We sell automation teaching sets to schools and colleges. They ask for a desktop palletizing robot arm that handles play blocks as a warehouse machine handles cartons.

1. Volume: 2,000 a year.
2. Cost: at most 240 euros each, assembled and packed.
3. Load: cubes of 30 to 40 mm, up to 150 g, with a smooth top. They are set touching one another in rows and stacked three high.
4. Work area: any point of a strip 700 mm long and 80 mm deep in front of the machine. A cube stays level all the way and can be set down at any angle about the vertical.
5. Placing repeats within 3 mm.
6. It gets from one end of the strip to the other in 5 s.
7. Room on the bench: 850 x 250 mm, not counting the outstretched arm and the adapter's cord.
8. Mass: at most 5.5 kg, so that one teacher can carry it.
9. Duty: lessons of 45 minutes, several a day, in a dry classroom.
10. Abuse: pupils will block it. Nothing may bend or break when the motors push with all their force.
11. Supply: our 12 V, 5 A (60 W) adapter with a 5.5 x 2.1 mm plug. One switch cuts every drive.
12. Control: programmed over USB. It also takes our gamepad receiver, which is 16 x 4 x 22 mm, with six pins on 2.54 mm, at 3.3 V.
13. Maker: a mid-sized builder of educational equipment. It has machining, sheet metal, printing and assembly in house. Outside suppliers offer moulding, casting, extrusion, stamping, circuit boards, surface finishing and catalogue parts.

## Design

**What the cubes ask for**

1. A cube moves in three directions and turns about the vertical, but never tilts. The payload is only 1.5 N. The hard case is a blocked arm with stalled motors, and that sizes the links.

**Covering 700 mm of bench**

2. A fixed arm in the middle would reach √(350² + 230²) = 419 mm, where 3 mm allows only 0.41° of play in its turning joint. Carrying a short arm the full 700 mm also loses: with a 92 mm carriage, 18 mm of buffers and about 100 mm of end pieces, it is 910 mm long. I share the work. The arm travels 510 mm on a rail and turns for the rest. At the strip's far corner it then reaches 95 mm sideways and 230 mm forward, so 249 mm, where 3 mm allows 0.69°.

**Level cubes, and motors that stay low**

3. The upper arm is 128 mm long and the forearm 138 mm. A servo at the elbow would add its 64 g there, and its torque would load the shoulder too. Instead both lifting servos sit on the turret. One turns the upper arm. The other turns a 40 mm crank, whose push rod moves a 40 mm tail on the forearm. This is a parallelogram, so each servo holds one link's angle to the bench.
4. Two more parallelograms, joined by a rocker at the elbow, keep the wrist level without a motor. Their pins stand 34 mm across and 24 mm up from the main pivots. The rear one would lock with the upper arm atan(34/24) = 55° back, so a long nut stops the arm at about 42°.
5. With about 0.35 kg beyond the elbow (an estimate), the shoulder needs 0.35 x 9.81 x 0.128 = 0.44 N m. The elbow needs about 0.25 x 9.81 x 0.138 = 0.34 N m. Bus servos of 3.4 N m at stall, about 1.2 N m rated, suit both, and a third turns the base.
6. A stalled elbow puts 3.4 / 0.040 = 85 N in the push rod when crank and rod are square. The controller keeps the links within 67° of that, where the force is 85 / cos 67° = 218 N. The rod is 7 x 3 mm aluminium and buckles at π² x 70,000 x 15.75 / 128² = 660 N. The same stall at full fold could bring the foot of the shoulder's middle upright to its yield point if that were 2 mm sheet. It is 3 mm, like the cheeks, which cuts the bending stress there to (2/3)² = 44%.

**A turret that does not hang on a servo shaft**

7. Stalled with the cup 188 mm out, the arm pushes with 27 N and tips the turret with 5.1 N m. Across the servo's 20 mm horn that is a couple of 255 N. Across a thin 70 x 90 x 10 mm bearing, 80 mm in mean diameter, it is 64 N. The bearing carries the turret, and the servo hangs in a plate with four leaves that give along its shaft.

**Taking a cube that touches its neighbours**

8. Fingers need room beside the cube, and a packed row has none. A 21 mm bellows cup takes it from above. At 47 kPa the cup's 346 mm² give 16 N in theory, and it is rated at 11 N, for a load of 1.5 N. A micro servo turns the cup through 180°. Setting a cube at any angle needs 45° either way, plus 32° to make up for the base.

**The rail**

9. Two free 8 mm shafts would sag about 1 mm in the middle of 600 mm under some 2 kg. A ground profile guide would take too much of 240 euros. I lay two 4 mm hardened rods in the flanks of an extruded 44 x 36 mm beam and roll its lips shut over them. Four grooved rollers run on the rods, and set screws take out their play.
10. A screw of 8 mm lead would have to turn at 1,125 rpm for 150 mm/s. A toothed belt on 24 teeth moves 72 mm a turn and needs 125 rpm. The stepper's 0.55 N m on an 11.5 mm pitch radius gives 48 N at standstill, about 45 N after friction, and I count on 24 N. Starting 2 kg at 2 m/s² takes 4 N.
11. The belt is set to 45 N in each span, so it pulls 90 N on its pulley. That is too much for a small motor's overhung shaft. The pulley has its own shaft and bearings, and a jaw coupling joins the motor, which lies across the beam to save length.

**Sheet, bar and profile**

12. Moulds for this many different links would weigh on 2,000 sets, and the links would be softer. Laser-cut 5052 sheet needs no tool and folds well. Beam, feet and belt clamps have constant sections, so they are extruded. One end block serves both ends.

**Wires and air**

13. The board rides behind the base, and pump and valve lie inside it. Only one four-core lead runs through the drag chain, to the stepper's driver beside the motor.
14. Hose and wrist lead run inside both arm channels and round a drum at the elbow. Their loop lets the base turn 120° each way.
15. Three stalled servos could draw 9 A from a 5 A adapter, so the controller measures the motor current and keeps it under 4.2 A.

**Making**

- Laser-cut, some also folded: base shell, plates, cheeks, upright, arm channels, crank, rods, rocker, wrist bracket.
- Extruded and sawn: beam, feet, belt clamps.
- Milled: carriage, end blocks, drive cap, motor flange, idler tie.
- Turned: hub, coupling housing, pulley shafts, axles, rings, hose guide, cup stem.
- Bought: servos, stepper and driver, bearings, rollers, belt, pulleys, pump, valve, cup, chain, fasteners.

**Assembly and service**

1. Roll the rods into the beam, fit the feet, and slide on the carriage.
2. Add end blocks, buffers, pulley shafts, belt and clamps, then side plates and tie bar. Tension the belt with the two jack screws.
3. Add coupling housing, coupling, motor, home switch, adapter plate and chain.
4. Build the base, and screw the bonded hub and bearing to the servo's horn. Clamp the outer ring last, where the horn has centred it.
5. Build the turret with its servos, then add forearm, rocker, rods and wrist.
6. Fit the board and its plugs, and bolt the arm on from above. Four screws and the rail's plug release it again.

**Check against the brief**

The emergency stop called for below is still missing from the model that follows, and holds up its release.

- Volume: not shown. No made piece needs a mould, but the machine and assembly hours for 2,000 a year are to be worked out.
- Cost: not costed, which must be done before release. The rolled-in rods, sheet links, three equal servos and shared end block serve it.
- Load: met, 11 N of grip for 1.5 N. Grip on porous foam is to be tested.
- Stacking three high: met over the whole strip if laid layer by layer, since the cup's hose needs room at its side. Clearing a full stack at the far corner takes √(224² + 70²) = 235 mm from shoulder to wrist, of 261 mm.
- Work area: met. At its far edge the cup covers about 830 mm. The near edge, 150 mm out, lies beyond the 125 mm kept clear.
- Level, at any angle: met, with 45 + 32 = 77° of the cup's 90° each way.
- 3 mm: to be tested. Servo play decides it.
- 5 s: met, 510 / 150 = 3.4 s plus ramps.
- Room: met, about 755 mm with the chain at its furthest, by about 215 mm.
- Mass: met, about 4.6 kg.
- Duty: the shoulder takes 0.44 N m of a rating estimated at 1.2 N m. Heating and wear are to be tested.
- Abuse: to be tested with the arm blocked. Against a stalled elbow the push rod has a factor of three. None is shown for the foot of the shoulder's middle upright, as the 44% only compares it with 2 mm sheet: its stress at full fold must be worked out before release.
- Supply and switch: the switch cuts every drive. The motors' 4.2 A and 1.37 x 5 / 12 = 0.57 A for the 5 V parts leave 0.23 A for losses and the ESP32. That is to be measured, and the 4.2 A lowered if it falls short.
- USB and receiver: met, by the ESP32's USB port and a six-pin 2.54 mm socket at 3.3 V.
- Emergency stop: not met, as the only switch travels with the base. With pupils' hands near the links, a latching button in the adapter's cord, held in one place within their reach and outside the arm's, must cut the supply, and letting it out must not restart the arm, whose controller may still be running over USB. How the button is held to the bench, and the circuit that keeps the drives off until someone starts them afresh, have still to be worked out.

Trade-offs I accept, except the two marked open:

- There are no brakes. Without power only gear friction holds the arm. Open: if it sinks under load when tried, it needs a brake or spring.
- The rail has no encoder and must be homed.
- Rail and linkage have no seals against dust.
- The base has no mechanical stop, so a hand can overwind its leads. Open: the turret must get a stop just past 120° each way.
- The adapter's cord follows the carriage.

design.py (build123d, millimetres) builds the pieces and their assembly, and ends with product, the parts list, where each made piece names the folder of its shop programs. Its other words: bodies: what moves as one, the first standing still; joins: how the copies of a body hold; joints: a tree, each at 0 in the pose drawn; stops: copies that meet at the end of a range; loops: pins that close a linkage; couples: gears, screws, belts and cables; cables: drawn only; order: each copy with the way it comes from, and how far; show: about six seconds of the product at work; slings: cloth or cord fast to two bodies; bends: pressed aside as the other moves; yearly: how many are made in a year; spec: the ratings, loads, sizes and flows of such a product; drives: what moves each axis; tools: tool points with their payload; tolerances: datums, sizes and fits that matter, by piece. Part 1 of 3:

FILE: design.py
"""A four-axis palletizing arm with a suction cup, on a belt-driven rail."""
import math
from functools import cache

from build123d import *


# ---- pose
LEAN = 17  # upper arm, forward from upright
DIP = 24.5  # forearm, down from level

# ---- stock and holes
THIN, THICK, LINK_T = 1.5, 2, 3
CHEEK_T, CHEEK_BEND = 3, 4  # thickness and inside radius of cheeks and upright: a cheek bears the stalled crank's 218 N, and at 2 the upright's foot could yield
M2_FREE, M3_FREE, M4_FREE, M5_FREE = 2.2, 3.4, 4.5, 5.5
M3_SINK, M3_BORE, M4_BORE = 6.8, 6, 7.5  # room for the heads
PIN_HOLE = 4.1  # reamed, for an M4 pivot screw
PRESS, SLIP, BOND, LEAD_IN = 0.01, 0.01, 0.03, 0.3  # pressed seats are N7, sliding seats H7 and sliding shafts g6; a bonded seat leaves room for retaining compound
END_FLOAT = 0.1  # at each end of an axle
CLINCH_HOLE = 4.2  # for M3 self-clinching nuts
PITCH = {2: 0.4, 3: 0.5, 4: 0.7, 5: 0.8}

# ---- rail: x along it, y across, z from the table
BEAM_X0, BEAM_L, BEAM_W, BEAM_Z0, BEAM_Z1 = -283, 620, 44, 6, 42
BEAM_X1, BEAM_Y = BEAM_X0 + BEAM_L, BEAM_W / 2
GROOVE_W, GROOVE_Z = 20, 35
GUIDE_D, GUIDE_Y, GUIDE_Z, FLANK_Y, FLANK_Z = 4, 20, 36, 20.8, 31.5
GUIDE_L = BEAM_L - 1
OPEN_SEAT, SCORE_DZ, SCORE = 4.2, 3, (0.9, 0.5)  # a rod's seat as extruded, and the rolled scores that shut its lips
SLOT_Z, SLOT_MOUTH, SLOT_LIP, SLOT_W, SLOT_DEEP = 19, 5.4, 1.8, 8.6, 4  # T-slot for M5 sliding nuts
SPARE_NUTS = (-185, -174)
PORT_Y, PORT_DZ, PORT_CORE, PORT_TAP = 12.5, 4.5, 3.3, 12
AXLE_Z, AXLE_U = 28.5, 23  # pulley axis: height, and distance from the beam's end
DRIVE_X, IDLER_X = BEAM_X0 - AXLE_U, BEAM_X1 + AXLE_U
FOOT_L, FOOT_Y, FOOT_H, FOOT_WALL, FOOT_TOP, FOOT_PITCH, FOOT_XS = 66, 48, 8, 5, 24, 56, (-225, 265)
BLOCK_L, BLOCK_H, BLOCK_R, BLOCK_SEAT = 26, 43, 14, 5
BELT_WINDOW, BELT_WINDOW_Z = (20, 5), 11
BLOCK_TAP, CAP_TAP, BUFFER_TAP, ADAPTER_TAP = 11, 9, 7, 7
BUFFER_D, BUFFER_L, BUFFER_Y, BUFFER_DZ = 9, 9, 13, 18.5
SIDE_T, SIDE_SCREWS = 4, [(-14.5, 13.5), (-14.5, -13.5)]  # about the pulley axis, outward and up
CAP_SCREWS, CAP_NOSE, CAP_PLUG = [(9, 16.5), (9, -16.5), (18.5, 0)], 24, (6.5, -8)
TIE_U, TIE_BAR, TIE_TAP, TAKE_UP = 19, (6, 20), 8, (1, 3)  # the idler's plates slide 1 in and 3 out
JACK_SCREWS, JACK_SEAT, JACK_L = [(19, 7), (-19, -7)], -13.5, 35  # backed out of the end block, their heads push the tie bar and tension the belt
AXLE_BEARING = (8, 16, 5, 18, 1.1)  # F688ZZ: bore, outside, width, flange and its thickness
AXLE_SEAT = AXLE_BEARING[1] + SLIP
AXLE_D, AXLE_END, DRIVE_END, AXLE_FLAT, FLAT_L = 10, 26, 53, 0.5, 8
AXLE_SHOULDER = BEAM_Y - AXLE_BEARING[4] - END_FLOAT
BELT_W, BELT_PITCH, PULLEY_TEETH, BELT_BACK, BELT_LAND, BELT_TOOTH = 15, 3, 24, 0.8, 0.38, 1.15  # HTD 3M
PITCH_R = PULLEY_TEETH * BELT_PITCH / (2 * math.pi)
BELT_TOP = AXLE_Z + PITCH_R + BELT_BACK
HUB_Y = 13
TUBE_D, TUBE_L, TUBE_WINDOW, TUBE_WINDOW_AT = 48, 44, (14, 34), (-2, 24)
TUBE_BORE, TUBE_THROAT, TUBE_FLOOR = 20, 14, 6
FLANGE_S, FLANGE_T, FLANGE_PITCH, FLANGE_SINK = 55, 8, 47, 4.5
TUBE_Y = BEAM_Y + SIDE_T
PILOT_SINK = AXLE_BEARING[2] / 2  # the rear drive bearing lies half in its side plate and half in the housing, and so centres it
PILOT_SHOULDER = TUBE_Y - PILOT_SINK - END_FLOAT
FLANGE_Y = TUBE_Y + TUBE_L
MOTOR_Y = FLANGE_Y + FLANGE_T + SIDE_T
NEMA_S, NEMA_L, NEMA_PITCH, NEMA_PILOT = 42, 48, 31, 22  # NEMA 17
NECK_D, NECK_L, FLANGE_BORE = NEMA_PILOT - 0.03, FLANGE_T + 1.8, NEMA_PILOT + 0.1  # the housing's neck and the motor's pilot share the motor plate's bore
COUPLING_Y, COUPLING_L, COUPLING_SET = 42, 26, (5, 21)
DRIVER_X, DRIVER_SIZE, DRIVER_SCREW_Z = 32, (18, 42, 38), 12
HOME_U, HOME_PITCH = -20, 9.5
CAR_L, CAR_Y, CAR_Z0, CAR_Z1, CAR_SKIRT, CAR_SEAT, CAR_ROOF = 92, 39, 32, 59, 4, 39.5, 47
ROLLER_X, ROLLER_Y, ROLLER_SINK, PRELOAD_Z = 24, 27.75, 7, 46
STRIKER_YZ, STRIKER_OUT, STRIKER_TAP = (-29.2, 43.5), 4, 11  # set to trip the home switch 1 before the buffers
CLAMP_L, CLAMP_Y, CLAMP_WALL, CLAMP_EAR, CLAMP_SCREW, CLAMP_SINK = 19, 19, 1.3, 4, (36, 14), 3.5  # one clamp at each end of the carriage
CLAMP_TEETH, CLAMP_GROOVE, CLAMP_DROP = 6, (15.6, 2, 1.2), 0.9  # a clamp slides in that much low, with the belt's end lying in its grooves
CLAMP_FLOOR = round(BELT_TOP - BELT_BACK - BELT_LAND - 0.1, 1)
ADAPTER_T, ADAPTER_SIZE, ADAPTER_SCREW, ARM_BOLT = 4, (130, 60), (38, 20), (59, 22)
CHAIN_Y, CHAIN_W, CHAIN_H, CHAIN_PITCH, CHAIN_BEND_X, CHAIN_R, CHAIN_END_X = 113, 18, 16, 20, 225, 46, 24
CHAIN_X0 = DRIVE_X + DRIVER_X + DRIVER_SIZE[0] / 2
BASE_Z = CAR_Z1 + ADAPTER_T + THICK

# ---- bus servo, from the face of its lugs toward the output
SERVO_L, SERVO_W, SERVO_AXIS, SERVO_UP, SERVO_DOWN, SERVO_LUGS, LUG_T, LUG_PITCH = 40, 20, 10, 11, 27, 54.4, 2.5, (48, 10)
SERVO_BAND, LID_SCREW, HORN_Z, HORN_D, HORN_CIRCLE = (-4, -18), (17, 7), 17.5, 20, 14
SERVO_MID = SERVO_L / 2 - SERVO_AXIS
SERVO_WINDOW = (SERVO_L + 0.5, SERVO_W + 0.5)
LUGS = [(SERVO_MID + i * LUG_PITCH[0] / 2, j * LUG_PITCH[1] / 2) for i in (-1, 1) for j in (-1, 1)]

# ---- base: z from the top of the bottom plate
BOX, POST_H, FRONT_POST, REAR_POST = 100, 30, (14, -35), (19, 35)
LEAF_X, LEAF_W, LEAF_ROOT, POST_PAD, FRAME_X, FRAME_END = 23, 3.5, 3, 4, 14, (9.5, 29)  # servo plate
SHELL_H = POST_H + HORN_Z + THICK
WALL_HALF, FOLD_HALF, NOTCH, NOTCH_DEEP, SHELL_BORE = 48, 46.5, (20, 11), 9, 83
PEG_X, PEG_Z, EDGE_X, EDGE_Z, CORNER = 8, (20, 28), 42, (8, 40), (36.5, 42)
PLATE_X, PLATE_Y, PLATE_TAIL, SUCKER_X, SUCKER_Y = 68, (-70, 60), (48, 76), (52, 60), (-60, 50)
SLEW = (70, 90, 10)  # 6814: bore, outside, width
RING_S, RING_CORNER, RING_BORE, RING_R, DISC_D, DISC_R, PILLAR_D = 94, 26, 82, 48.5, 80, 31.5, 5
PILLAR_BORE, PILLAR_L = 3.2, SLEW[2] - 0.3  # shorter than the narrowest outer ring, 9.85, so the clamp ring always springs onto it
HUB_D, HUB_FLANGE, HUB_POCKET, HUB_TAP, HUB_PILOT, HUB_HOLE = 78, 3, 57, 9, HORN_D + 0.05, 6.5
DISC_Z = SHELL_H + SLEW[2]
DECK_Z = DISC_Z + THICK
PUMP_X, PUMP_Y, PUMP_D, VALVE_X, VALVE_Y, VALVE_D = -31, -35, 24.4, 30, 2, 15
PUMP_Z, VALVE_Z = PUMP_D / 2 + 1.5, VALVE_D / 2 + 1.5
PUMP_CLIP, VALVE_CLIP = (-13, -21), (17, 14)
BOARD_SIZE, BOARD_R, BOARD_T, BOARD_GAP, COVER_GAP = (92, 46), 3, 1.6, 6, 18
BOARD_Z, BOARD_HOLE_Y = sum(EDGE_Z) / 2, (EDGE_Z[1] - EDGE_Z[0]) / 2
JACK_Y, SWITCH_Y, MODULE_XY, SENSOR_XY, RECEIVER_XY = -7, 6, (-23.5, -2.5), (19, -18), (-37.47, 8.8)  # on the board
JACK_X, SWITCH_X, SWITCH_PITCH, SWITCH_HOLE = 33.3, 39.3, 4.7, 1.9
PIN_PITCH, STRIP_H, HEADER_H, RECEIVER_PINS, RECEIVER_SIZE = 2.54, 8.5, 2.5, 6, (16, 4, 22)  # 2.54 socket strips and pin headers
TIE_XS, TIE_SLOT, TIE_WEB = (-32, 12), (4, 2), 3  # cable ties on the cover's top edge
JST = {"PH": (2, 3.9, 7.6, 4.8), "XH": (2.5, 4.9, 11.5, 6.1)}  # side entry: pitch, width beyond the end pins, depth, height
PLUGS = {"Two-way": ("PH", 2), "Three-way": ("PH", 3), "Bus": ("XH", 3), "Four-way": ("XH", 4)}  # 12 V leaves by XH only, 5 V and 3.3 V by PH only
SOCKETS = {"elbow": ("Bus", 26), "pump": ("Two-way", 17), "valve": ("Two-way", 10), "wrist": ("Three-way", 2),
           "base": ("Bus", -8), "shoulder": ("Bus", -19), "rail": ("Four-way", -31.5)}

# ---- linkage: y to the rear, x along the pivots
SHOULDER_Y, SHOULDER_Z, UPPER_L, FORE_L, CRANK_L, CUP_Y = -8, 84, 128, 138, 40, -17
EAR_Y, EAR_Z = 34, 24  # levelling pins, from their main pivots
UPPER_X, FORE_X, WRIST_X, CRANK_X = 7.5, 10.5, 16, -12
PIVOT, JOINT = (4, 9, 4, 10.3, 1), (6, 10, 3, 11.2, 0.6)  # F684 and MF106: bore, outside, width, flange and its thickness
PIVOT_SEAT, JOINT_SEAT = PIVOT[1] - PRESS, JOINT[1] - PRESS
PIVOT_L, SHIM_T, NUT_H, STOP_L = 5, 2, 5, 12  # the nut of the rear rod's lower pin is long and stops the shoulder short of the dead point
PIN_D, COLLAR_D, RING_HOLE, PIN_TAP = JOINT[0] - SLIP, 8, 6.1, 10  # the axles of elbow and wrist
ELBOW_HALF, WRIST_HALF = FORE_X - THIN, WRIST_X - THIN
ELBOW_COLLAR, WRIST_COLLAR = ELBOW_HALF - UPPER_X - JOINT[4] - END_FLOAT, WRIST_HALF - FORE_X - JOINT[4] - END_FLOAT
DRUM_D, DRUM_RIM, DRUM_W, DRUM_WALL, DRUM_BORE = 21, 25, 9.6, 1.5, 6.2  # turns the hose at the elbow on three diameters
CHEEK_RIGHT, CHEEK_LEFT, UPRIGHT_X = UPPER_X + HORN_Z, CRANK_X - HORN_Z, -4
ROD_X = WRIST_X + SHIM_T
ROCKER_X = ROD_X + PIVOT_L
SLEEVE_D, SLEEVE_L, SLEEVE_EDGE = 7, ROCKER_X - 1.5 - FORE_X, 0.7
CHEEK_Y, CHEEK_KNEE, CHEEK_TOP, FOOT_HALF, FOOT_REACH, FOOT_HOLE, FOOT_HOLE_Y = (-30, 31), 72, 100, 22, 15, 10, 16
UPRIGHT_R, UPRIGHT_FOOT, UPRIGHT_HOLE_Y = 12, 13.5, 7
CHANNEL_H, CHANNEL_LIP, STAY_EDGE, STAY_STAGGER, STAY_D, SLIT_L, SLIT_ANGLE = 19, 5, 5, 9, 3.5, 10, 32
UPPER_STAYS, FORE_WEB, FORE_STAYS = (31, 73, 115), (-131, 28), (-123, -55, 15)
UPPER_WEB = (18, 119)
UPPER_HUB, UPPER_HUB_R, ACCESS_D = 21, 5.5, 6.2  # squared off round the holes that pass the horn screws' heads
UPPER_STAY_Y = -8
UPPER_HOLES = [p for z in UPPER_STAYS for p in ((UPPER_STAY_Y, z), (0, z - STAY_STAGGER))]
FORE_HOLES = [p for y in FORE_STAYS for p in ((y, CHANNEL_H - STAY_EDGE), (y + STAY_STAGGER, STAY_EDGE))]
EYE_R, ROD_W, BOW_W, BOW = 7.5, 7, 11, 7
WRIST_FLOOR, WRIST_Y, WRIST_WALL, TAB_W, TAB_TOP, TAB_HOLES = -10, (-41, 7), 8, 18, 13, (6, -3, 9)
MICRO_L, MICRO_W, MICRO_AXIS, MICRO_UP, MICRO_DOWN, MICRO_EARS, MICRO_PITCH, MICRO_HORN = 22.8, 12.2, 6.1, 6.8, 15.9, 32.3, 27.8, 17
MICRO_MID = MICRO_L / 2 - MICRO_AXIS
MICRO_HOLES = [CUP_Y - MICRO_MID + s * MICRO_PITCH / 2 for s in (-1, 1)]
CAGE_S, CAGE_PITCH, CAGE_GAP = 29, 21, 8
CAGE_Z = WRIST_FLOOR - MICRO_HORN
STEM_Z = CAGE_Z - 2 * THICK - CAGE_GAP
STEM_AF, STEM_H, STEM_STUD, STEM_BORE, NIPPLE = 12, 7, 5.5, 2.5, (6, 7.5, 6)
STEM_RELIEF, BARB_L, BARB_TAP = (3.9, 1.5), 3, 4
CUP_D, CUP_H, CUP_GRIP, BLOCK, BLOCK_TURN = 21, 13, 0.5, 40, 44


def polar(r, *angles):
    return [(r * math.cos(math.radians(a)), r * math.sin(math.radians(a))) for a in angles]


def four(x, y):
    return [(i * x, j * y) for i in (-1, 1) for j in (-1, 1)]


HORN_HOLES = polar(HORN_CIRCLE / 2, 45, 135, 225, 315)
RING_HOLES = polar(RING_R, 45, 135, 225, 315)
DISC_HOLES = polar(DISC_R, 60, 125, 240, 300)  # a driver passes crank pin and lug screws to the rear pair
POSTS = [(s * x, y) for x, y in (FRONT_POST, REAR_POST) for s in (-1, 1)]
BUNDLE_D, BUNDLE_TAB, BUNDLE_W = 5.6, 8, 7  # clip for hose and wrist lead, under the disc's right rear screw
FOOT_HOLES = [(x, s * FOOT_HOLE_Y) for x in (CHEEK_LEFT + FOOT_HOLE, CHEEK_RIGHT - FOOT_HOLE) for s in (-1, 1)]
FOOT_HOLES += [(UPRIGHT_X + FOOT_HOLE, SHOULDER_Y + s * UPRIGHT_HOLE_Y) for s in (-1, 1)]
PORTS = four(PORT_Y, PORT_DZ)
HOME_HOLES = [(HOME_U, s * HOME_PITCH / 2) for s in (-1, 1)]
CLAMP_GROOVES = [(k + 0.5 - CLAMP_TEETH / 2) * BELT_PITCH for k in range(CLAMP_TEETH)]
CHAIN_HOLES = [(CHAIN_END_X + dx, CHAIN_Y) for dx in (-14, -6)]
UP = (Align.CENTER, Align.CENTER, Align.MIN)
CUT = Mode.SUBTRACT


# ======== sketch helpers
def outline(*corners):
    """A polygon; a third number rounds that corner."""
    turn = sum(a[0] * b[1] - b[0] * a[1] for a, b in zip(corners, corners[1:] + corners[:1]))
    with BuildSketch() as sketch:
        Polygon(*[c[:2] for c in (corners if turn > 0 else corners[::-1])], align=None)
        for x, y, *r in corners:
            if r:
                fillet(sketch.vertices().sort_by_distance((x, y, 0))[0], r[0])
    return sketch.sketch


def mirrored(*half):
    """The corners of one half, and then their mirror images."""
    return [*half, *((-x, *rest) for x, *rest in half[::-1])]


def holes(d, places):
    with BuildSketch() as sketch:
        with Locations(*places):
            Circle(d / 2)
    return sketch.sketch


def taper(a, ra, b, rb):
    """Two circles and their outer tangents."""
    way = math.degrees(math.atan2(b[1] - a[1], b[0] - a[0]))
    spread = math.degrees(math.acos((ra - rb) / math.dist(a, b)))
    touch = lambda c, r, s: tuple(u + v for u, v in zip(c, polar(r, way + s * spread)[0]))
    with BuildSketch() as sketch:
        add(outline(touch(a, ra, -1), touch(b, rb, -1), touch(b, rb, 1), touch(a, ra, 1)))
        add(holes(2 * ra, [a]))
        add(holes(2 * rb, [b]))
    return sketch.sketch


def fold(centre, one, other, t, length, radius=None):
    """A right-angle bend about centre, from the direction one to other; it runs along one x other. Its inside radius is t unless given."""
    radius = radius or t
    with BuildPart() as bend:
        with BuildSketch(Plane(centre, x_dir=one, z_dir=Vector(one).cross(Vector(other)))):
            Circle(radius + t)
            Circle(radius, mode=CUT)
            Rectangle(radius + t, radius + t, align=Align.MIN, mode=Mode.INTERSECT)
        extrude(amount=length / 2, both=True)
    return bend.part


def slit(centre, one, other):
    """The room of a slit along the middle of such a bend, which opens as the sheet is folded."""
    with BuildPart() as room:
        with BuildSketch(Plane(centre, x_dir=one, z_dir=Vector(one).cross(Vector(other)))):
            add(outline((0, 0), *polar(4 * THIN, 45 - SLIT_ANGLE / 2, 45 + SLIT_ANGLE / 2)))
        extrude(amount=SLIT_L / 2, both=True)
    return room.part


def across(y):
    """The plane at y, seen from the front: x to the right, z up."""
    return Plane.XZ.offset(-y)


def turned(*profile):
    """A body of revolution about z from (radius, height) corners."""
    with BuildPart() as body:
        with BuildSketch(Plane.XZ):
            add(outline(*profile))
        revolve(axis=Axis.Z)
    return body.part


def bore(d, at, way, depth, point=False):
    """The room of a hole from at along way, with or without a drill's point."""
    tip = 0.3 * d * point
    return Plane(at, z_dir=way).location * turned((0, 0), (d / 2, 0), (d / 2, depth), (0, depth + tip))


def tapped(d, at, way, depth):
    """The room of a blind tapped hole, with the core drilled three pitches deeper."""
    r, core, end = d / 2, (d - PITCH[d]) / 2, depth + 3 * PITCH[d]
    return Plane(at, z_dir=way).location * turned((0, 0), (r, 0), (r, depth), (core, depth), (core, end), (0, end + 0.6 * core))


def mouths(piece, d):
    """The edges of the holes of that diameter."""
    return piece.edges().filter_by(GeomType.CIRCLE).filter_by(lambda e: abs(2 * e.radius - d) < 1e-3)


def outer_mouths(piece, d, x):
    """Those of them that lie x from the middle."""
    return mouths(piece, d).filter_by(lambda e: abs(abs(e.arc_center.X) - x) < 1e-3)


# ======== rail
def beam_section(rolled=False):
    """Outline and voids of the extrusion, as (y, z). The rods' seats are open as extruded, and shut once their lips are rolled."""
    if rolled:
        score = lambda z: [(FLANK_Y, z - SCORE[0] / 2), (FLANK_Y - SCORE[1], z), (FLANK_Y, z + SCORE[0] / 2)]
        seat = score(GUIDE_Z - SCORE_DZ) + score(GUIDE_Z + SCORE_DZ)
    else:
        floor = [(GUIDE_Y + (OPEN_SEAT - GUIDE_D) / 2 + u, GUIDE_Z + v) for u, v in polar(OPEN_SEAT / 2, *range(270, 89, -10))]
        seat = [(FLANK_Y, floor[0][1]), *floor, (FLANK_Y, floor[-1][1])]
    lip, floor = BEAM_Y - SLOT_LIP, BEAM_Y - SLOT_LIP - SLOT_DEEP
    slot = [(BEAM_Y, -SLOT_MOUTH / 2), (lip, -SLOT_MOUTH / 2), (lip, -SLOT_W / 2), (floor, -SLOT_W / 2)]
    slot = [(y, SLOT_Z + z) for y, z in slot] + [(y, SLOT_Z - z) for y, z in slot[::-1]]
    half = [(BEAM_Y - 1, BEAM_Z0), (BEAM_Y, BEAM_Z0 + 1), *slot, (BEAM_Y, FLANK_Z - 1), (FLANK_Y, FLANK_Z), *seat,
            (FLANK_Y, BEAM_Z1 - 1), (FLANK_Y - 1, BEAM_Z1), (16.5, BEAM_Z1), (16, BEAM_Z1 - 0.5), (15.5, BEAM_Z1),
            (GROOVE_W / 2, BEAM_Z1), (GROOVE_W / 2, GROOVE_Z)]
    tunnel = mirrored((19.5, 8.5), (19.5, 12.3), (13.8, 12.3), (13.8, 19.5), (9, 21), (8.5, 22), (8.5, 32.5))
    return mirrored(*half), [tunnel]


def make_beam(rolled=True):
    skin, voids = beam_section(rolled)
    with BuildPart() as beam:
        with BuildSketch(Plane.YZ):
            add(outline(*skin))
            add(outline(*voids[0]), mode=CUT)
            add(holes(PORT_CORE, [(y, AXLE_Z + z) for y, z in PORTS]), mode=CUT)
            if rolled:
                add(holes(GUIDE_D, [(s * GUIDE_Y, GUIDE_Z) for s in (-1, 1)]), mode=CUT)
        extrude(amount=BEAM_L)
        for x, way in ((0, 1), (BEAM_L, -1)):
            add([bore(4, (x, y, AXLE_Z + z), (way, 0, 0), PORT_TAP) for y, z in PORTS], mode=CUT)
    return beam.part


def make_guide_rod():
    with BuildPart() as rod:
        with BuildSketch(Plane.YZ):
            Circle(GUIDE_D / 2)
        extrude(amount=GUIDE_L)
    return rod.part


def foot_section():
    wall = BEAM_Y + FOOT_WALL
    return [(BEAM_Y - 6, 0), (FOOT_Y, 0), (FOOT_Y, FOOT_H), (FOOT_Y - 3, FOOT_H), (FOOT_Y - 3, FOOT_H - 2), (wall + 6, FOOT_H - 2), (wall + 6, FOOT_H),
            (wall, FOOT_H), (wall, FOOT_TOP), (BEAM_Y, FOOT_TOP), (BEAM_Y, BEAM_Z0), (BEAM_Y - 6, BEAM_Z0)]


def make_foot():
    with BuildPart() as foot:
        with BuildSketch(Plane.YZ):
            add(outline(*foot_section()))
        extrude(amount=FOOT_L / 2, both=True)
        with BuildSketch(across(BEAM_Y)):
            add(holes(M5_FREE, [(s * FOOT_PITCH / 2, SLOT_Z) for s in (-1, 1)]))
        extrude(amount=-FOOT_WALL, mode=CUT)
    return foot.part


def make_end_block():
    with BuildPart() as block:
        with BuildSketch(Plane.XZ):
            with Locations((BLOCK_L / 2 - AXLE_U, 0)):
                Rectangle(BLOCK_L, BLOCK_H)
            with Locations((BLOCK_R, 0)):
                SlotCenterToCenter(2 * BLOCK_R, 2 * BLOCK_R, mode=CUT)
        extrude(amount=BEAM_Y, both=True)
        with BuildSketch(Plane.YZ.offset(-AXLE_U)):
            with Locations((0, BELT_WINDOW_Z), (0, -BELT_WINDOW_Z)):
                SlotOverall(*BELT_WINDOW)
            add(holes(M4_FREE, PORTS))
        extrude(amount=AXLE_U, mode=CUT)
        add([bore(M4_BORE, (BLOCK_SEAT - AXLE_U, y, z), (1, 0, 0), AXLE_U) for y, z in PORTS], mode=CUT)
        add([tapped(3, (-AXLE_U, s * BUFFER_Y, BUFFER_DZ), (1, 0, 0), BUFFER_TAP) for s in (-1, 1)], mode=CUT)
        add([tapped(4, (u, s * BEAM_Y, z), (0, -s, 0), BLOCK_TAP) for u, z in SIDE_SCREWS for s in (-1, 1)], mode=CUT)
        add([bore(d, (JACK_SEAT, y, z), (way, 0, 0), BLOCK_R) for y, z in JACK_SCREWS for d, way in ((4, 1), (3, -1))], mode=CUT)
    return block.part


def nose(start):
    """The outline of the drive housing, from start outward."""
    return outline((start, -BLOCK_H / 2), (14, -BLOCK_H / 2, 10), (CAP_NOSE, -10, 12), (CAP_NOSE, 10, 12), (14, BLOCK_H / 2, 10), (start, BLOCK_H / 2))


def make_drive_cap():
    with BuildPart() as cap:
        with BuildSketch(Plane.XZ):
            add(nose(BLOCK_L - AXLE_U))
            Circle(BLOCK_R, mode=CUT)
        extrude(amount=BEAM_Y, both=True)
        add([tapped(3, (u, s * BEAM_Y, z), (0, -s, 0), CAP_TAP) for u, z in CAP_SCREWS for s in (-1, 1)], mode=CUT)
        add(bore(3, (*CAP_PLUG, BLOCK_H / 2), (0, 0, -1), BLOCK_H / 2), mode=CUT)  # a feeler reaches the belt through it
    return cap.part


def make_drive_plate():
    with BuildPart() as plate:
        with BuildSketch():
            add(nose(-AXLE_U))
            Circle(AXLE_SEAT / 2, mode=CUT)
            add(holes(M4_FREE, SIDE_SCREWS), mode=CUT)
            add(holes(M3_FREE, CAP_SCREWS), mode=CUT)
            add(holes(2, HOME_HOLES), mode=CUT)
        extrude(amount=SIDE_T)
        chamfer(mouths(plate, AXLE_SEAT), LEAD_IN)
    return plate.part


def make_idler_plate():
    top, step = BLOCK_H / 2, BLOCK_L - AXLE_U
    with BuildPart() as plate:
        with BuildSketch():
            add(outline((-AXLE_U, -top, 1), (step + 1, -top, 1), (step + 1, -14, 2), (CAP_NOSE + 1, -13, 7), (CAP_NOSE + 1, 13, 7), (step + 1, 14, 2), (step + 1, top, 1), (-AXLE_U, top, 1)))
            Circle(AXLE_SEAT / 2, mode=CUT)
            with Locations(*[(u + (TAKE_UP[0] - TAKE_UP[1]) / 2, z) for u, z in SIDE_SCREWS]):
                SlotCenterToCenter(sum(TAKE_UP), M4_FREE, mode=CUT)  # takes up the belt
            add(holes(M3_FREE, [(TIE_U, 0)]), mode=CUT)
        extrude(amount=SIDE_T)
        chamfer(mouths(plate, AXLE_SEAT), LEAD_IN)
    return plate.part


def make_idler_tie():
    with BuildPart() as tie:
        Box(TIE_BAR[0], BEAM_W, TIE_BAR[1])
        add([tapped(3, (0, s * BEAM_Y, 0), (0, -s, 0), TIE_TAP) for s in (-1, 1)], mode=CUT)
        add([bore(M3_FREE, (-TIE_BAR[0] / 2, y, z), (1, 0, 0), TIE_BAR[0]) for y, z in JACK_SCREWS], mode=CUT)  # pass the jack screws' key
    return tie.part


def axle_profile(end, shoulder):
    """As (radius, z) from the tip to the pulley's seat: the journal is k5, what slides through a hub is g6."""
    seat, journal, stub, past = (AXLE_D - SLIP) / 2, (AXLE_BEARING[0] + 0.004) / 2, (AXLE_BEARING[0] - SLIP) / 2, shoulder + AXLE_BEARING[2]
    tip = [(stub - 0.5, end), (stub, end - 0.5), (stub, past + 1), (journal, past)] if end > AXLE_END else [(journal - 0.5, end), (journal, end - 0.5)]
    return tip + [(journal, shoulder), (seat - LEAD_IN, shoulder), (seat, shoulder - LEAD_IN)]


def axle(end, shoulder):
    with BuildPart() as shaft:
        add(turned((0, -AXLE_END), *[(r, -z) for r, z in axle_profile(AXLE_END, AXLE_SHOULDER)], *axle_profile(end, shoulder)[::-1], (0, end)))
        with Locations((0, AXLE_D - AXLE_FLAT, HUB_Y)):
            Box(AXLE_D, AXLE_D, FLAT_L, mode=CUT)
    return shaft.part


def make_idler_shaft():
    return axle(AXLE_END, AXLE_SHOULDER)


def make_drive_shaft():
    with BuildPart() as shaft:
        add(axle(DRIVE_END, PILOT_SHOULDER))
        with Locations((0, AXLE_BEARING[0] - AXLE_FLAT, COUPLING_Y + COUPLING_SET[0])):
            Box(AXLE_BEARING[0], AXLE_BEARING[0], FLAT_L, mode=CUT)
    return shaft.part


def tube_window():
    with BuildSketch() as sketch:
        RectangleRounded(*TUBE_WINDOW, 4.5)
    return sketch.sketch


def make_coupling_housing():
    seat, throat, inside, neck, top = AXLE_SEAT / 2, TUBE_THROAT / 2, TUBE_BORE / 2, NECK_D / 2, TUBE_L + NECK_L
    with BuildPart() as tube:
        add(turned((seat + LEAD_IN, 0), (TUBE_D / 2, 0), (TUBE_D / 2, TUBE_L), (neck, TUBE_L), (neck, top - LEAD_IN), (neck - LEAD_IN, top), (inside, top),
                   (inside, TUBE_FLOOR), (throat, TUBE_FLOOR - 0.6 * (inside - throat)), (throat, PILOT_SINK), (seat, PILOT_SINK), (seat, LEAD_IN)))
        add([bore(M4_FREE, (*p, 0), (0, 0, 1), TUBE_L) for p in SIDE_SCREWS + CAP_SCREWS[:2]], mode=CUT)
        with BuildSketch(Plane.XZ):
            with Locations(TUBE_WINDOW_AT):
                add(tube_window())
        extrude(amount=-TUBE_D, mode=CUT)
    return tube.part


def make_motor_flange():
    with BuildPart() as flange:
        with BuildSketch():
            RectangleRounded(FLANGE_S, FLANGE_S, 5)
            Circle(FLANGE_BORE / 2, mode=CUT)
            add(holes(4, four(FLANGE_PITCH / 2, FLANGE_PITCH / 2)), mode=CUT)
        extrude(amount=FLANGE_T)
        chamfer(mouths(flange, FLANGE_BORE).sort_by(Axis.Z)[0], 2 * LEAD_IN)  # clears the root of the housing's neck
        with Locations(*[(u, z, FLANGE_T) for u, z in SIDE_SCREWS]):
            CounterBoreHole(M4_FREE / 2, M4_BORE / 2, FLANGE_SINK)
        with Locations(*[(u, z, FLANGE_T) for u, z in CAP_SCREWS[:2]]):
            CounterBoreHole(M3_FREE / 2, M3_BORE / 2, FLANGE_SINK - 1)
    return flange.part


def make_motor_plate():
    half, edge = FLANGE_S / 2, DRIVER_X + 6
    with BuildPart() as plate:
        with BuildSketch():
            add(outline((-half, -half, 5), (half, -half, 5), (half, -18, 2), (edge, -18, 3), (edge, 18, 3), (half, 18, 2), (half, half, 5), (-half, half, 5)))
            Circle(NEMA_PILOT / 2, mode=CUT)
            add(holes(M4_FREE, four(FLANGE_PITCH / 2, FLANGE_PITCH / 2)), mode=CUT)
            add(holes(M3_FREE, [(DRIVER_X, s * DRIVER_SCREW_Z) for s in (-1, 1)]), mode=CUT)
        extrude(amount=SIDE_T)
        chamfer(mouths(plate, NEMA_PILOT), LEAD_IN)
        with Locations(*[(x, y, SIDE_T) for x, y in four(NEMA_PITCH / 2, NEMA_PITCH / 2)]):
            CounterSinkHole(M3_FREE / 2, M3_SINK / 2, counter_sink_angle=90)
    return plate.part


def carriage_section():
    inner, rib = CAR_Y - CAR_SKIRT, BELT_W / 2 - 0.5
    return mirrored((rib, round(BELT_TOP, 2)), (rib, CAR_ROOF), (BEAM_Y + 1.5, CAR_ROOF), (BEAM_Y + 1.5, CAR_SEAT), (inner, CAR_SEAT), (inner, CAR_Z0), (CAR_Y, CAR_Z0), (CAR_Y, CAR_Z1))


def make_carriage():
    with BuildPart() as carriage:
        with BuildSketch(Plane.YZ):
            add(outline(*carriage_section()))
        extrude(amount=CAR_L / 2, both=True)
        with Locations(*[(x, y, CAR_Z1) for x, y in four(ROLLER_X, ROLLER_Y)]):
            CounterBoreHole(M4_FREE / 2, M4_BORE / 2, ROLLER_SINK)
        with Locations(*[(x, y, CAR_Z1) for x, y in four(*CLAMP_SCREW)]):
            CounterBoreHole(M3_FREE / 2, M3_BORE / 2, CLAMP_SINK)
        add([tapped(3, (x, y, CAR_Z1), (0, 0, -1), ADAPTER_TAP) for x, y in four(*ADAPTER_SCREW)], mode=CUT)
        add([bore(3, (x, y, PRELOAD_Z), (0, -y, 0), CAR_Y - ROLLER_Y) for x, y in four(ROLLER_X, CAR_Y)], mode=CUT)
        add(tapped(3, (-CAR_L / 2, *STRIKER_YZ), (1, 0, 0), STRIKER_TAP), mode=CUT)
    return carriage.part


def clamp_section():
    inner = BELT_W / 2 + 0.4
    return mirrored((inner + CLAMP_WALL, CLAMP_FLOOR - 3), (inner + CLAMP_WALL, CAR_ROOF - CLAMP_EAR), (CLAMP_Y, CAR_ROOF - CLAMP_EAR), (CLAMP_Y, CAR_ROOF), (inner, CAR_ROOF), (inner, CLAMP_FLOOR))


def make_belt_clamp():
    with BuildPart() as clamp:
        with BuildSketch(Plane.YZ):
            add(outline(*clamp_section()))
        extrude(amount=CLAMP_L / 2, both=True)
        with Locations(*[(0, s * CLAMP_SCREW[1], CAR_ROOF) for s in (-1, 1)]):
            Hole(1.5)
        with BuildSketch(Plane.XY.offset(CLAMP_FLOOR)):
            with Locations(*[(x, 0) for x in CLAMP_GROOVES]):
                SlotOverall(*CLAMP_GROOVE[:2], rotation=90)
        extrude(amount=-CLAMP_GROOVE[2], mode=CUT)
    return clamp.part


def make_adapter_plate():
    (x, y), (x0, x1), end = [v / 2 for v in ADAPTER_SIZE], (CHAIN_END_X - 20, CHAIN_END_X + 8), CHAIN_Y + CHAIN_W / 2
    with BuildPart() as plate:
        with BuildSketch():
            add(outline((-x, -y, 5), (x, -y, 5), (x, y, 5), (x1, y, 3), (x1, end, 3), (x0, end, 3), (x0, y, 3), (-x, y, 5)))
            add(holes(4, four(*ARM_BOLT)), mode=CUT)
            add(holes(3, CHAIN_HOLES), mode=CUT)
            add(holes(M4_BORE, [REAR_POST]), mode=CUT)  # clears a screw head under the arm
        extrude(amount=ADAPTER_T)
        with Locations(*[(x, y, ADAPTER_T) for x, y in four(*ADAPTER_SCREW)]):
            CounterSinkHole(M3_FREE / 2, M3_SINK / 2, counter_sink_angle=90)
    return plate.part


# ======== base
def make_bottom_plate():
    with BuildPart() as plate:
        with BuildSketch():
            add(outline(*mirrored((PLATE_X, PLATE_Y[0], 8), (PLATE_X, PLATE_Y[1], 8), (PLATE_TAIL[0], PLATE_Y[1], 3), (*PLATE_TAIL, 5))))
            add(holes(M3_FREE, POSTS + four(*CORNER)), mode=CUT)
            add(holes(M4_FREE, four(*ARM_BOLT)), mode=CUT)
            add(holes(M3_FREE, [(s * x, SUCKER_Y[0]) for s in (-1, 1) for x in SUCKER_X] + [(s * SUCKER_X[1], SUCKER_Y[1]) for s in (-1, 1)]), mode=CUT)
            add(holes(3, [PUMP_CLIP, VALVE_CLIP]), mode=CUT)
        extrude(amount=THICK)
    return plate.part


def make_base_shell():
    flat, brow = BOX / 2 - 2 * THIN, SHELL_H - 2 * THIN
    wall = outline(*mirrored((NOTCH[1] - 1, NOTCH_DEEP, 4), (NOTCH[0] + 1, 1), (WALL_HALF - 6, 1), (WALL_HALF - 5, 0.2), (WALL_HALF, 0.2, 1),
                             (WALL_HALF, brow - 1), (FOLD_HALF, brow - 1), (FOLD_HALF, brow), (NOTCH[0], brow), (NOTCH[1], SHELL_H - NOTCH_DEEP - 0.5, 4)))
    with BuildPart() as shell:
        with BuildSketch(Plane.XY.offset(SHELL_H - THIN)):
            Rectangle(2 * flat, 2 * flat)
            Circle(SHELL_BORE / 2, mode=CUT)
            add(holes(M3_FREE, four(*CORNER) + four(*CORNER[::-1])), mode=CUT)
            add(holes(CLINCH_HOLE, RING_HOLES), mode=CUT)
        extrude(amount=THIN)
        for angle in (0, 90, 180, 270):
            turn = Rot(0, 0, angle)
            with BuildSketch(Plane(turn * across(THIN - BOX / 2).location)):
                add(wall)
                add(holes(4, [(s * x, z) for s in (-1, 1) for x in (PEG_X, EDGE_X) for z in PEG_Z]), mode=CUT)
                add(holes(CLINCH_HOLE if angle == 180 else 3, [(s * EDGE_X, z) for s in (-1, 1) for z in EDGE_Z]), mode=CUT)
            extrude(amount=THIN)
            for s in (-1, 1):
                add(turn * fold((s * (FOLD_HALF + NOTCH[0]) / 2, -flat, brow), (0, -1, 0), (0, 0, 1), THIN, FOLD_HALF - NOTCH[0]))
    return shell.part


def make_servo_plate():
    """A frame round the base servo, on four leaves. They hold its torque without play, and give 150 N/mm along its shaft to the height of the hub."""
    leaf, end, slot = LEAF_X - LEAF_W, REAR_POST[1], (LEAF_X - LEAF_W - FRAME_X) / 2 - 0.1
    quarter = lambda s, x: [(FRAME_END[0], SERVO_MID + s * FRAME_END[1], 2), (FRAME_X, SERVO_MID + s * (SERVO_L / 2 - 0.5)), (FRAME_X, s * LEAF_ROOT, slot), (leaf, s * LEAF_ROOT, slot),
                            (leaf, s * (end - POST_PAD), 1), (x - POST_PAD, s * (end - POST_PAD), 3), (x - POST_PAD, s * (end + POST_PAD), 3), (LEAF_X, s * (end + POST_PAD), 3)]
    with BuildPart() as plate:
        with BuildSketch():
            add(outline(*mirrored(*quarter(-1, FRONT_POST[0]), *quarter(1, REAR_POST[0])[::-1])))
            with Locations((0, SERVO_MID)):
                Rectangle(*SERVO_WINDOW[::-1], mode=CUT)
            add(holes(M4_FREE, [p[::-1] for p in LUGS]), mode=CUT)
            add(holes(M3_FREE, POSTS), mode=CUT)
        extrude(amount=THIN)
    return plate.part


def make_bearing_ring():
    with BuildPart() as ring:
        with BuildSketch():
            RectangleRounded(RING_S, RING_S, RING_CORNER)
            Circle(RING_BORE / 2, mode=CUT)
            add(holes(M3_FREE, RING_HOLES), mode=CUT)
        extrude(amount=THICK)
    return ring.part


def make_bearing_pillar():
    with BuildPart() as pillar:
        Cylinder(PILLAR_D / 2, PILLAR_L, align=UP)
        Hole(PILLAR_BORE / 2)
    return pillar.part


def make_turret_hub():
    """Bonded in the 6814's inner ring, which stands on z = 0; the base servo's horn centres in its underside."""
    spigot, pilot, top = (SLEW[0] - BOND) / 2, HUB_PILOT / 2, SLEW[2]
    with BuildPart() as hub:
        add(turned((HUB_HOLE / 2, 0), (HUB_POCKET / 2, 0), (HUB_POCKET / 2, top), (spigot - 0.5, top), (spigot, top - 0.5), (spigot, 0), (HUB_D / 2, 0), (HUB_D / 2, -HUB_FLANGE),
                   (pilot + LEAD_IN, -HUB_FLANGE), (pilot, LEAD_IN - HUB_FLANGE), (pilot, -THICK), (HUB_HOLE / 2, -THICK)))
        add([bore(M3_FREE, (*p, 0), (0, 0, -1), THICK) for p in HORN_HOLES], mode=CUT)
        add([tapped(3, (*p, top), (0, 0, -1), HUB_TAP) for p in DISC_HOLES], mode=CUT)
    return hub.part


def make_turret_disc():
    with BuildPart() as disc:
        with BuildSketch():
            Circle(DISC_D / 2)
            add(holes(M3_FREE, DISC_HOLES + FOOT_HOLES), mode=CUT)
        extrude(amount=THICK)
    return disc.part


def board_outline():
    with BuildSketch() as sketch:
        RectangleRounded(*BOARD_SIZE, BOARD_R)
        add(holes(3.2, four(EDGE_X, BOARD_HOLE_Y)), mode=CUT)
    return sketch.sketch


def make_controller_board():
    with BuildPart() as board:
        with BuildSketch():
            add(board_outline())
            add(holes(1.6, [(JACK_X + x, JACK_Y + y) for x, y in ((0, 0), (6, 0), (3, 4.7))]), mode=CUT)
            add(holes(SWITCH_HOLE, [(SWITCH_X, SWITCH_Y + k * SWITCH_PITCH) for k in (-1, 0, 1)]), mode=CUT)
        extrude(amount=BOARD_T)
    return board.part


def make_board_cover():
    with BuildPart() as cover:
        with BuildSketch():
            add(board_outline())
            with Locations((SENSOR_XY[0], SENSOR_XY[1] + 1)):
                RectangleRounded(16, 7, 2, mode=CUT)
            with Locations((-BOARD_SIZE[0] / 2, RECEIVER_XY[1])):
                RectangleRounded(2 * RECEIVER_SIZE[0] + 3, RECEIVER_SIZE[1] + 1, 1, mode=CUT)  # the receiver stands out here
            with GridLocations(6, 1, 9, 1):
                SlotOverall(16, 2.5, rotation=90, mode=CUT)
            with Locations(*[(x, BOARD_SIZE[1] / 2 - TIE_WEB - TIE_SLOT[1] / 2) for x in TIE_XS]):
                RectangleRounded(*TIE_SLOT, 0.5, mode=CUT)
        extrude(amount=THICK)
    return cover.part


# ======== turret and linkage
def standing(profile, t, radius, x, way, y, half, reach, screws):
    """An upright with its outer face at x, and a foot that is folded toward way."""
    knee = x + way * (radius + t)
    with BuildPart() as bracket:
        with BuildSketch(Plane.YZ.offset(x)):
            add(profile)
        extrude(amount=way * t)
        add(fold((knee, y, DECK_Z + radius + t), (-way, 0, 0), (0, 0, -1), t, 2 * half, radius))
        with BuildSketch(Plane.XY.offset(DECK_Z)):
            add(outline((knee, y - half), (x + way * reach, y - half, 2), (x + way * reach, y + half, 2), (knee, y + half)))
            add(holes(3, screws), mode=CUT)
        extrude(amount=t)
    return bracket.part


def cheek(rear, pins):
    low = DECK_Z + CHEEK_BEND + CHEEK_T
    with BuildSketch() as sketch:
        add(outline((-FOOT_HALF, low), (FOOT_HALF, low), *rear, (CHEEK_Y[0], CHEEK_TOP, 8), (CHEEK_Y[0], CHEEK_KNEE, 3)))
        with Locations((SHOULDER_Y + SERVO_MID, SHOULDER_Z)):
            Rectangle(*SERVO_WINDOW, mode=CUT)
        add(holes(4, [(SHOULDER_Y + y, SHOULDER_Z + z) for y, z in LUGS]), mode=CUT)
        if pins:
            add(holes(PIN_HOLE, pins), mode=CUT)
    return sketch.sketch


def make_left_cheek():
    rear = [(CHEEK_Y[1], CHEEK_KNEE, 3), (CHEEK_Y[1], CHEEK_TOP - 7, 2), (CHEEK_Y[1] - 7, CHEEK_TOP, 2)]
    return standing(cheek(rear, []), CHEEK_T, CHEEK_BEND, CHEEK_LEFT, 1, 0, FOOT_HALF, FOOT_REACH, FOOT_HOLES[:2])


def make_right_cheek():
    y, z, r = SHOULDER_Y + EAR_Y, SHOULDER_Z + EAR_Z, 6
    rear = [(y + r, CHEEK_KNEE, 3), (y + r, z + r, r - 0.5), (y - r, z + r, r - 0.5), (y - r, CHEEK_TOP, 3)]
    return standing(cheek(rear, [(y, z)]), CHEEK_T, CHEEK_BEND, CHEEK_RIGHT, -1, 0, FOOT_HALF, FOOT_REACH, FOOT_HOLES[2:4])


def make_pivot_upright():
    low = DECK_Z + CHEEK_BEND + CHEEK_T
    with BuildSketch() as profile:
        with Locations((SHOULDER_Y, SHOULDER_Z)):
            Rectangle(2 * UPRIGHT_R, SHOULDER_Z - low, align=(Align.CENTER, Align.MAX))
            Circle(UPRIGHT_R)
            Circle(PIVOT_SEAT / 2, mode=CUT)
    with BuildPart() as upright:
        add(standing(profile.sketch, CHEEK_T, CHEEK_BEND, UPRIGHT_X, 1, SHOULDER_Y, UPRIGHT_R, UPRIGHT_FOOT, FOOT_HOLES[4:]))
        chamfer(outer_mouths(upright, PIVOT_SEAT, -UPRIGHT_X), LEAD_IN)
    return upright.part


def make_upper_arm():
    web = CHANNEL_LIP - CHANNEL_H
    root, flat, middle, length = web + 2 * THICK, UPPER_X - 2 * THICK, sum(UPPER_WEB) / 2, UPPER_WEB[1] - UPPER_WEB[0]
    with BuildPart() as arm:
        with BuildSketch(across(web)):
            with Locations((0, middle)):
                Rectangle(2 * flat, length)
        extrude(amount=-THICK)
        for s in (-1, 1):
            add(fold((s * flat, root, middle), (s, 0, 0), (0, -1, 0), THICK, length))
            with BuildSketch(Plane.YZ.offset(s * UPPER_X)):
                add(outline((root, 0), (CHANNEL_LIP, 0), (CHANNEL_LIP, UPPER_L), (-CHANNEL_LIP, UPPER_L + CHANNEL_LIP), (root, UPPER_L - 2, 3)))
                add(holes(2 * EYE_R, [(0, UPPER_L)]))
                RectangleRounded(UPPER_HUB, UPPER_HUB, UPPER_HUB_R)
                add(holes(M2_FREE, UPPER_HOLES), mode=CUT)
                add(holes(JOINT_SEAT, [(0, UPPER_L)]), mode=CUT)
                add(holes(HUB_HOLE if s > 0 else PIN_HOLE, [(0, 0)]), mode=CUT)
                add(holes(M3_FREE if s > 0 else ACCESS_D, HORN_HOLES), mode=CUT)
            extrude(amount=-s * THICK)
            add([slit((s * flat, root, min(z, UPPER_WEB[1] - 7)), (s, 0, 0), (0, -1, 0)) for z in UPPER_STAYS], mode=CUT)  # relieves the bend beside the hole
        chamfer(outer_mouths(arm, JOINT_SEAT, UPPER_X), LEAD_IN)
    return arm.part


def make_forearm():
    root, flat, middle, length = CHANNEL_H - 2 * THIN, FORE_X - 2 * THIN, sum(FORE_WEB) / 2, FORE_WEB[1] - FORE_WEB[0]
    with BuildPart() as arm:
        with BuildSketch(Plane.XY.offset(CHANNEL_H)):
            with Locations((0, middle)):
                Rectangle(2 * flat, length)
        extrude(amount=-THIN)
        for s in (-1, 1):
            add(fold((s * flat, middle, root), (s, 0, 0), (0, 0, 1), THIN, length))
            tail = [(CRANK_L, 0), (CRANK_L + 3, 4), (FORE_WEB[1] + 2, root)] if s < 0 else [(FORE_WEB[1] + 2, 0, 3), (FORE_WEB[1] + 2, root)]
            with BuildSketch(Plane.YZ.offset(s * FORE_X)):
                add(outline((-FORE_L, 0), *tail, (FORE_WEB[0] - 2, root), (-FORE_L - 5, 4)))
                add(holes(2 * EYE_R, [(-FORE_L, 0), (0, 0)] + [(CRANK_L, 0)] * (s < 0)))
                add(holes(JOINT_SEAT, [(-FORE_L, 0)]), mode=CUT)
                add(holes(PIN_HOLE, [(0, 0)] + [(CRANK_L, 0)] * (s < 0)), mode=CUT)
                add(holes(M2_FREE, FORE_HOLES), mode=CUT)
            extrude(amount=-s * THIN)
            add([slit((s * flat, y, root), (s, 0, 0), (0, 0, 1)) for y in FORE_STAYS], mode=CUT)  # relieves the bend beside the hole
        chamfer(outer_mouths(arm, JOINT_SEAT, FORE_X), LEAD_IN)
    return arm.part


def make_crank():
    with BuildPart() as crank:
        with BuildSketch():
            add(taper((0, 0), 11.5, (CRANK_L, 0), 6.5))
            Circle(HUB_HOLE / 2, mode=CUT)
            add(holes(M3_FREE, HORN_HOLES), mode=CUT)
            add(holes(PIN_HOLE, [(CRANK_L, 0)]), mode=CUT)
        extrude(amount=THICK)
    return crank.part


def link(bar, length):
    """A rod: the bar with an eye and a bearing seat at each end."""
    with BuildPart() as rod:
        with BuildSketch() as sketch:
            add(bar)
            add(holes(2 * EYE_R, [(0, 0), (length, 0)]))
            fillet([v for v in sketch.vertices() if 1 < v.X < length - 1 and min(math.hypot(v.X - x, v.Y) for x in (0, length)) < EYE_R + 0.01], 4)
            add(holes(PIVOT_SEAT, [(0, 0), (length, 0)]), mode=CUT)
        extrude(amount=LINK_T)
        chamfer(mouths(rod, PIVOT_SEAT), LEAD_IN)
    return rod.part


def make_push_rod():
    return link(outline(*[(x, y * ROD_W / 2) for x, y in ((0, -1), (UPPER_L, -1), (UPPER_L, 1), (0, 1))]), UPPER_L)


def make_front_rod():
    return link(outline(*[(x, y * ROD_W / 2) for x, y in ((0, -1), (FORE_L, -1), (FORE_L, 1), (0, 1))]), FORE_L)


def make_rear_rod():
    half, knee = BOW_W / 2, 20
    side = lambda y, r, dx: [(0, y), (knee + dx, y - BOW, r), (UPPER_L - knee - dx, y - BOW, r), (UPPER_L, y)]
    return link(outline(*side(-half, 16, -2), *side(half, 10, 2)[::-1]), UPPER_L)

def make_rocker():
    pins, half = [(EAR_Y, EAR_Z), (-EAR_Y, EAR_Z)], ROD_W / 2
    with BuildPart() as rocker:
        with BuildSketch() as sketch:
            add(outline((0, 0), *pins))
            offset(amount=half)
            add(holes(2 * EYE_R, pins + [(0, 0)]))
            fillet(sketch.edges().filter_by(GeomType.LINE).vertices(), 4)
            add(outline((0, 6, 7), (EAR_Y - 13, EAR_Z - half, 1.7), (13 - EAR_Y, EAR_Z - half, 1.7)), mode=CUT)
            Circle(PIVOT_SEAT / 2, mode=CUT)
            add(holes(PIN_HOLE, pins), mode=CUT)
        extrude(amount=LINK_T)
        chamfer(mouths(rocker, PIVOT_SEAT), LEAD_IN)
    return rocker.part


def make_wrist_bracket():
    front, rear = WRIST_Y
    root, flat, lip = WRIST_FLOOR + 2 * THIN, WRIST_X - 2 * THIN, front + 2 * THIN
    low_wall = outline((lip, root), (rear, root), (rear, WRIST_WALL, 2), (front, WRIST_WALL, 6), (front, root + 1.5, 0.5))
    with BuildSketch() as tall_wall:
        add(outline((lip, root), (rear, root), (rear, 2, 3), (-EAR_Y + 4.2, EAR_Z + 4.9), (-EAR_Y - 6.4, EAR_Z), (-EAR_Y - 6.4, root + 4), (lip, root + 2)))
        add(holes(13, [(-EAR_Y, EAR_Z)]))
        add(outline((-EAR_Y, -2, 1.5), (-4.5, -2, 1.5), (-EAR_Y + 4.5, 18.5, 1.5), (-EAR_Y, 17, 1.5)), mode=CUT)
        add(holes(PIN_HOLE, [(-EAR_Y, EAR_Z)]), mode=CUT)
    with BuildPart() as bracket:
        with BuildSketch(Plane.XY.offset(WRIST_FLOOR)):
            add(outline(*mirrored((flat, lip), (flat, rear), (8, rear), (5, -2, 2))))  # the hose passes at the rear
            with Locations((0, CUP_Y - MICRO_MID)):
                Rectangle(MICRO_W + 0.5, MICRO_L + 0.4, mode=CUT)
            add(holes(M2_FREE, [(0, y) for y in MICRO_HOLES]), mode=CUT)
        extrude(amount=THIN)
        for s, wall in ((-1, low_wall), (1, tall_wall.sketch)):
            add(fold((s * flat, (lip + rear) / 2, root), (s, 0, 0), (0, 0, -1), THIN, rear - lip))
            with BuildSketch(Plane.YZ.offset(s * WRIST_X)):
                add(wall)
                Circle(PIN_HOLE / 2, mode=CUT)
            extrude(amount=-s * THIN)
        add(fold((0, lip, root), (0, -1, 0), (0, 0, -1), THIN, TAB_W))
        with BuildSketch(across(front)):
            add(outline(*mirrored((TAB_W / 2, root), (TAB_W / 2, TAB_TOP, 3))))
            add(holes(2.5, [(s * TAB_HOLES[0], z) for s in (-1, 1) for z in TAB_HOLES[1:]]), mode=CUT)
        extrude(amount=-THIN)
    return bracket.part


def make_elbow_sleeve():
    with BuildPart() as sleeve:
        Cylinder(SLEEVE_D / 2, SLEEVE_L, align=UP)
        chamfer(sleeve.edges().filter_by(GeomType.CIRCLE), SLEEVE_EDGE)  # clears the bearings' shields
        Hole(PIN_HOLE / 2)
    return sleeve.part


def joint_axle(half, collar):
    """The outer channel's walls are screwed against its ends; the inner channel's bearings ride between its collar and a ring."""
    r, rim, core = PIN_D / 2, COLLAR_D / 2, (4 - PITCH[4]) / 2
    with BuildPart() as axle:
        add(turned((core, -half), (rim - LEAD_IN, -half), (rim, LEAD_IN - half), (rim, collar - half), (r, collar - half), (r, half - LEAD_IN), (r - LEAD_IN, half), (core, half)))
        add([bore(4, (0, 0, s * half), (0, 0, -s), PIN_TAP) for s in (-1, 1)], mode=CUT)
    return axle.part


def make_elbow_axle():
    return joint_axle(ELBOW_HALF, ELBOW_COLLAR)


def make_wrist_axle():
    return joint_axle(WRIST_HALF, WRIST_COLLAR)


def axle_ring(length):
    with BuildPart() as ring:
        Cylinder(COLLAR_D / 2, length, align=UP)
        Hole(RING_HOLE / 2)
    return ring.part


def make_elbow_ring():
    return axle_ring(ELBOW_COLLAR)


def make_wrist_ring():
    return axle_ring(WRIST_COLLAR)


def make_hose_guide():
    r, rim, side, groove = DRUM_D / 2, DRUM_RIM / 2, DRUM_W / 2, DRUM_W / 2 - DRUM_WALL
    with BuildPart() as guide:
        add(turned((0, -side), (rim, -side), (rim, -groove), (r, -groove), (r, groove), (rim, groove), (rim, side), (0, side)))
        Hole(DRUM_BORE / 2)
    return guide.part


def make_cage_top():
    with BuildPart() as plate:
        with BuildSketch():
            RectangleRounded(CAGE_S, CAGE_S, 4)
            Circle(M5_FREE / 2, mode=CUT)
            add(holes(3, four(CAGE_PITCH / 2, CAGE_PITCH / 2)), mode=CUT)
            add(holes(M2_FREE, polar(HORN_CIRCLE / 2, 0, 90, 180, 270)), mode=CUT)
        extrude(amount=THICK)
    return plate.part


def make_cage_bottom():
    with BuildPart() as plate:
        with BuildSketch():
            RectangleRounded(CAGE_S, CAGE_S, 4)
            Circle(5.2 / 2, mode=CUT)
            add(holes(M3_FREE, four(CAGE_PITCH / 2, CAGE_PITCH / 2)), mode=CUT)
        extrude(amount=THICK)
    return plate.part


def make_cup_stem():
    neck, barb, end = NIPPLE[0] / 2, NIPPLE[1] / 2, -STEM_H - NIPPLE[2]
    relief, wide = STEM_RELIEF[0] / 2, STEM_RELIEF[1]
    with BuildPart() as stem:
        with BuildSketch():
            RegularPolygon(STEM_AF / 2, 6, major_radius=False)
        extrude(amount=-STEM_H)
        add(turned((0, 0), (relief, 0), (relief, wide), (2.5, wide), (2.5, STEM_STUD - 0.5), (2, STEM_STUD), (0, STEM_STUD)))
        add(turned((0, -STEM_H), (neck, -STEM_H), (neck, end + BARB_L), (barb, end + BARB_L), (barb, end + BARB_L - 0.5), (neck - 0.25, end), (0, end)))
        add(bore(STEM_BORE, (0, 0, end), (0, 0, 1), -end - 2, True), mode=CUT)
        add(bore(3, (0, STEM_AF / 2, -STEM_H / 2), (0, -1, 0), BARB_TAP), mode=CUT)
        add(bore(STEM_BORE, (0, STEM_AF / 2, -STEM_H / 2), (0, -1, 0), STEM_AF / 2, True), mode=CUT)
    return stem.part


# ======== bought parts
HEADS = {"ISO7045": {2: (4, 1.6), 3: (5.6, 2.4), 4: (8, 3.1)}, "ISO7380": {3: (5.7, 1.65), 4: (7.6, 2.2), 5: (9.5, 2.75)},
         "ISO4762": {3: (5.5, 3), 4: (7, 4)}, "ISO10642": {3: (6.72, 1.86)}, "ISO4026": {3: (3, 0), 4: (4, 0)}, "wafer": {2: (4, 0.9)}}


@cache
def make_screw(kind, d, length):
    (head, h), r, tip = HEADS[kind][d], d / 2, 0.12 * d
    crown = {"ISO7045": [(r, 0), (head / 2, 0), (head / 2, 0.45 * h), (0.43 * head, 0.8 * h), (0.29 * head, h)],
             "ISO7380": [(r, 0), (head / 2, 0), (head / 2, 0.15 * h), (0.45 * head, 0.42 * h), (0.34 * head, 0.78 * h), (0.21 * head, h)],
             "ISO4762": [(r, 0), (head / 2, 0), (head / 2, 0.9 * h), (0.45 * head, h)], "wafer": [(r, 0), (head / 2, 0), (head / 2, 0.6 * h), (0.4 * head, h)],
             "ISO10642": [(r, -h), (head / 2, 0)], "ISO4026": [(r, 0)]}[kind]
    top = crown[-1][1]
    with BuildPart() as screw:
        add(turned((0, -length), (r - tip, -length), (r, tip - length), *crown, (0, top)))
        with BuildSketch(Plane.XY.offset(top)):
            if kind in ("ISO7045", "wafer"):
                Rectangle(0.5 * head, 0.18 * d)
                Rectangle(0.18 * d, 0.5 * head)
            else:
                RegularPolygon(d * {"ISO4762": 0.4, "ISO4026": 0.25}.get(kind, 0.3), 6, major_radius=False)
        extrude(amount=-max(0.55 * h, 0.25 * d), mode=CUT)
    return screw.part


def make_nut(d, af, h, collar=0):
    with BuildPart() as nut:
        with BuildSketch():
            RegularPolygon(af / 2, 6, major_radius=False)
        extrude(amount=h)
        if collar:
            add(turned((0, h), (0.47 * af, h), (0.47 * af, collar - 0.5), (0.4 * af, collar), (0, collar)))
        Cylinder(d / 2, 3 * af, mode=CUT)
    return nut.part


def make_sleeve(inner, outer, length):
    return turned((inner / 2, 0), (outer / 2, 0), (outer / 2, length), (inner / 2, length))


def make_clinch_nut():
    return turned((1.5, -0.9), (CLINCH_HOLE / 2, -0.9), (CLINCH_HOLE / 2, 0), (3.15, 0), (3.15, 1.5), (1.5, 1.5))


def make_clinch_stud():
    return turned((0, 0), (1.5, 0), (1.5, 7.64), (1.14, 8), (0, 8))


def make_cable_tie(wide, high):
    """Pulled shut round the cover's top web and a bundle of that size; the origin is the middle of the cover's edge."""
    with BuildPart() as tie:
        with BuildSketch(Plane.YZ):
            room = outline(*mirrored((THICK / 2, -TIE_WEB), (THICK / 2, -0.5), (wide / 2, high / 3), (wide / 2, high, wide / 2 - 0.6)))
            offset(room, 1)
            add(room, mode=CUT)
        extrude(amount=1.25, both=True)
        with Locations((0, -THICK / 2 - 2.5, -TIE_WEB / 2 - 0.5)):
            Box(4.5, 3.5, 3.5)
            Box(2.7, 1.8, 3.5, mode=CUT)
    return tie.part


def make_standoff(length, stud=0):
    with BuildPart() as standoff:
        with BuildSketch():
            RegularPolygon(2.5, 6, major_radius=False)
        extrude(amount=length)
        add(bore(3, (0, 0, length), (0, 0, -1), min(length - 1.5, 7)), mode=CUT)
        add(bore(3, (0, 0, 0), (0, 0, -1 if stud else 1), stud or 7), mode=Mode.ADD if stud else CUT)
    return standoff.part


def make_flanged_ring(sizes, inner):
    """The outer ring with its shields; the flange's seating face lies on z = 0, the flange below it."""
    _, outer, width, flange, t = sizes
    r, top = outer / 2, width - t
    return turned((inner / 2, 0.2 - t), (r - 0.8, 0.2 - t), (r - 0.8, -t), (flange / 2, -t), (flange / 2, 0), (r, 0), (r, top - 0.2), (r - 0.2, top), (r - 0.8, top), (r - 0.8, top - 0.2), (inner / 2, top - 0.2))


def make_plain_ring(sizes, inner):
    """The outer ring of the same bearing without a flange; it stands on z = 0."""
    r, top = sizes[1] / 2, sizes[2]
    side = [(inner / 2, 0.2), (r - 0.8, 0.2), (r - 0.8, 0), (r - 0.2, 0), (r, 0.2)]
    return turned(*side, *[(x, top - z) for x, z in side[::-1]])
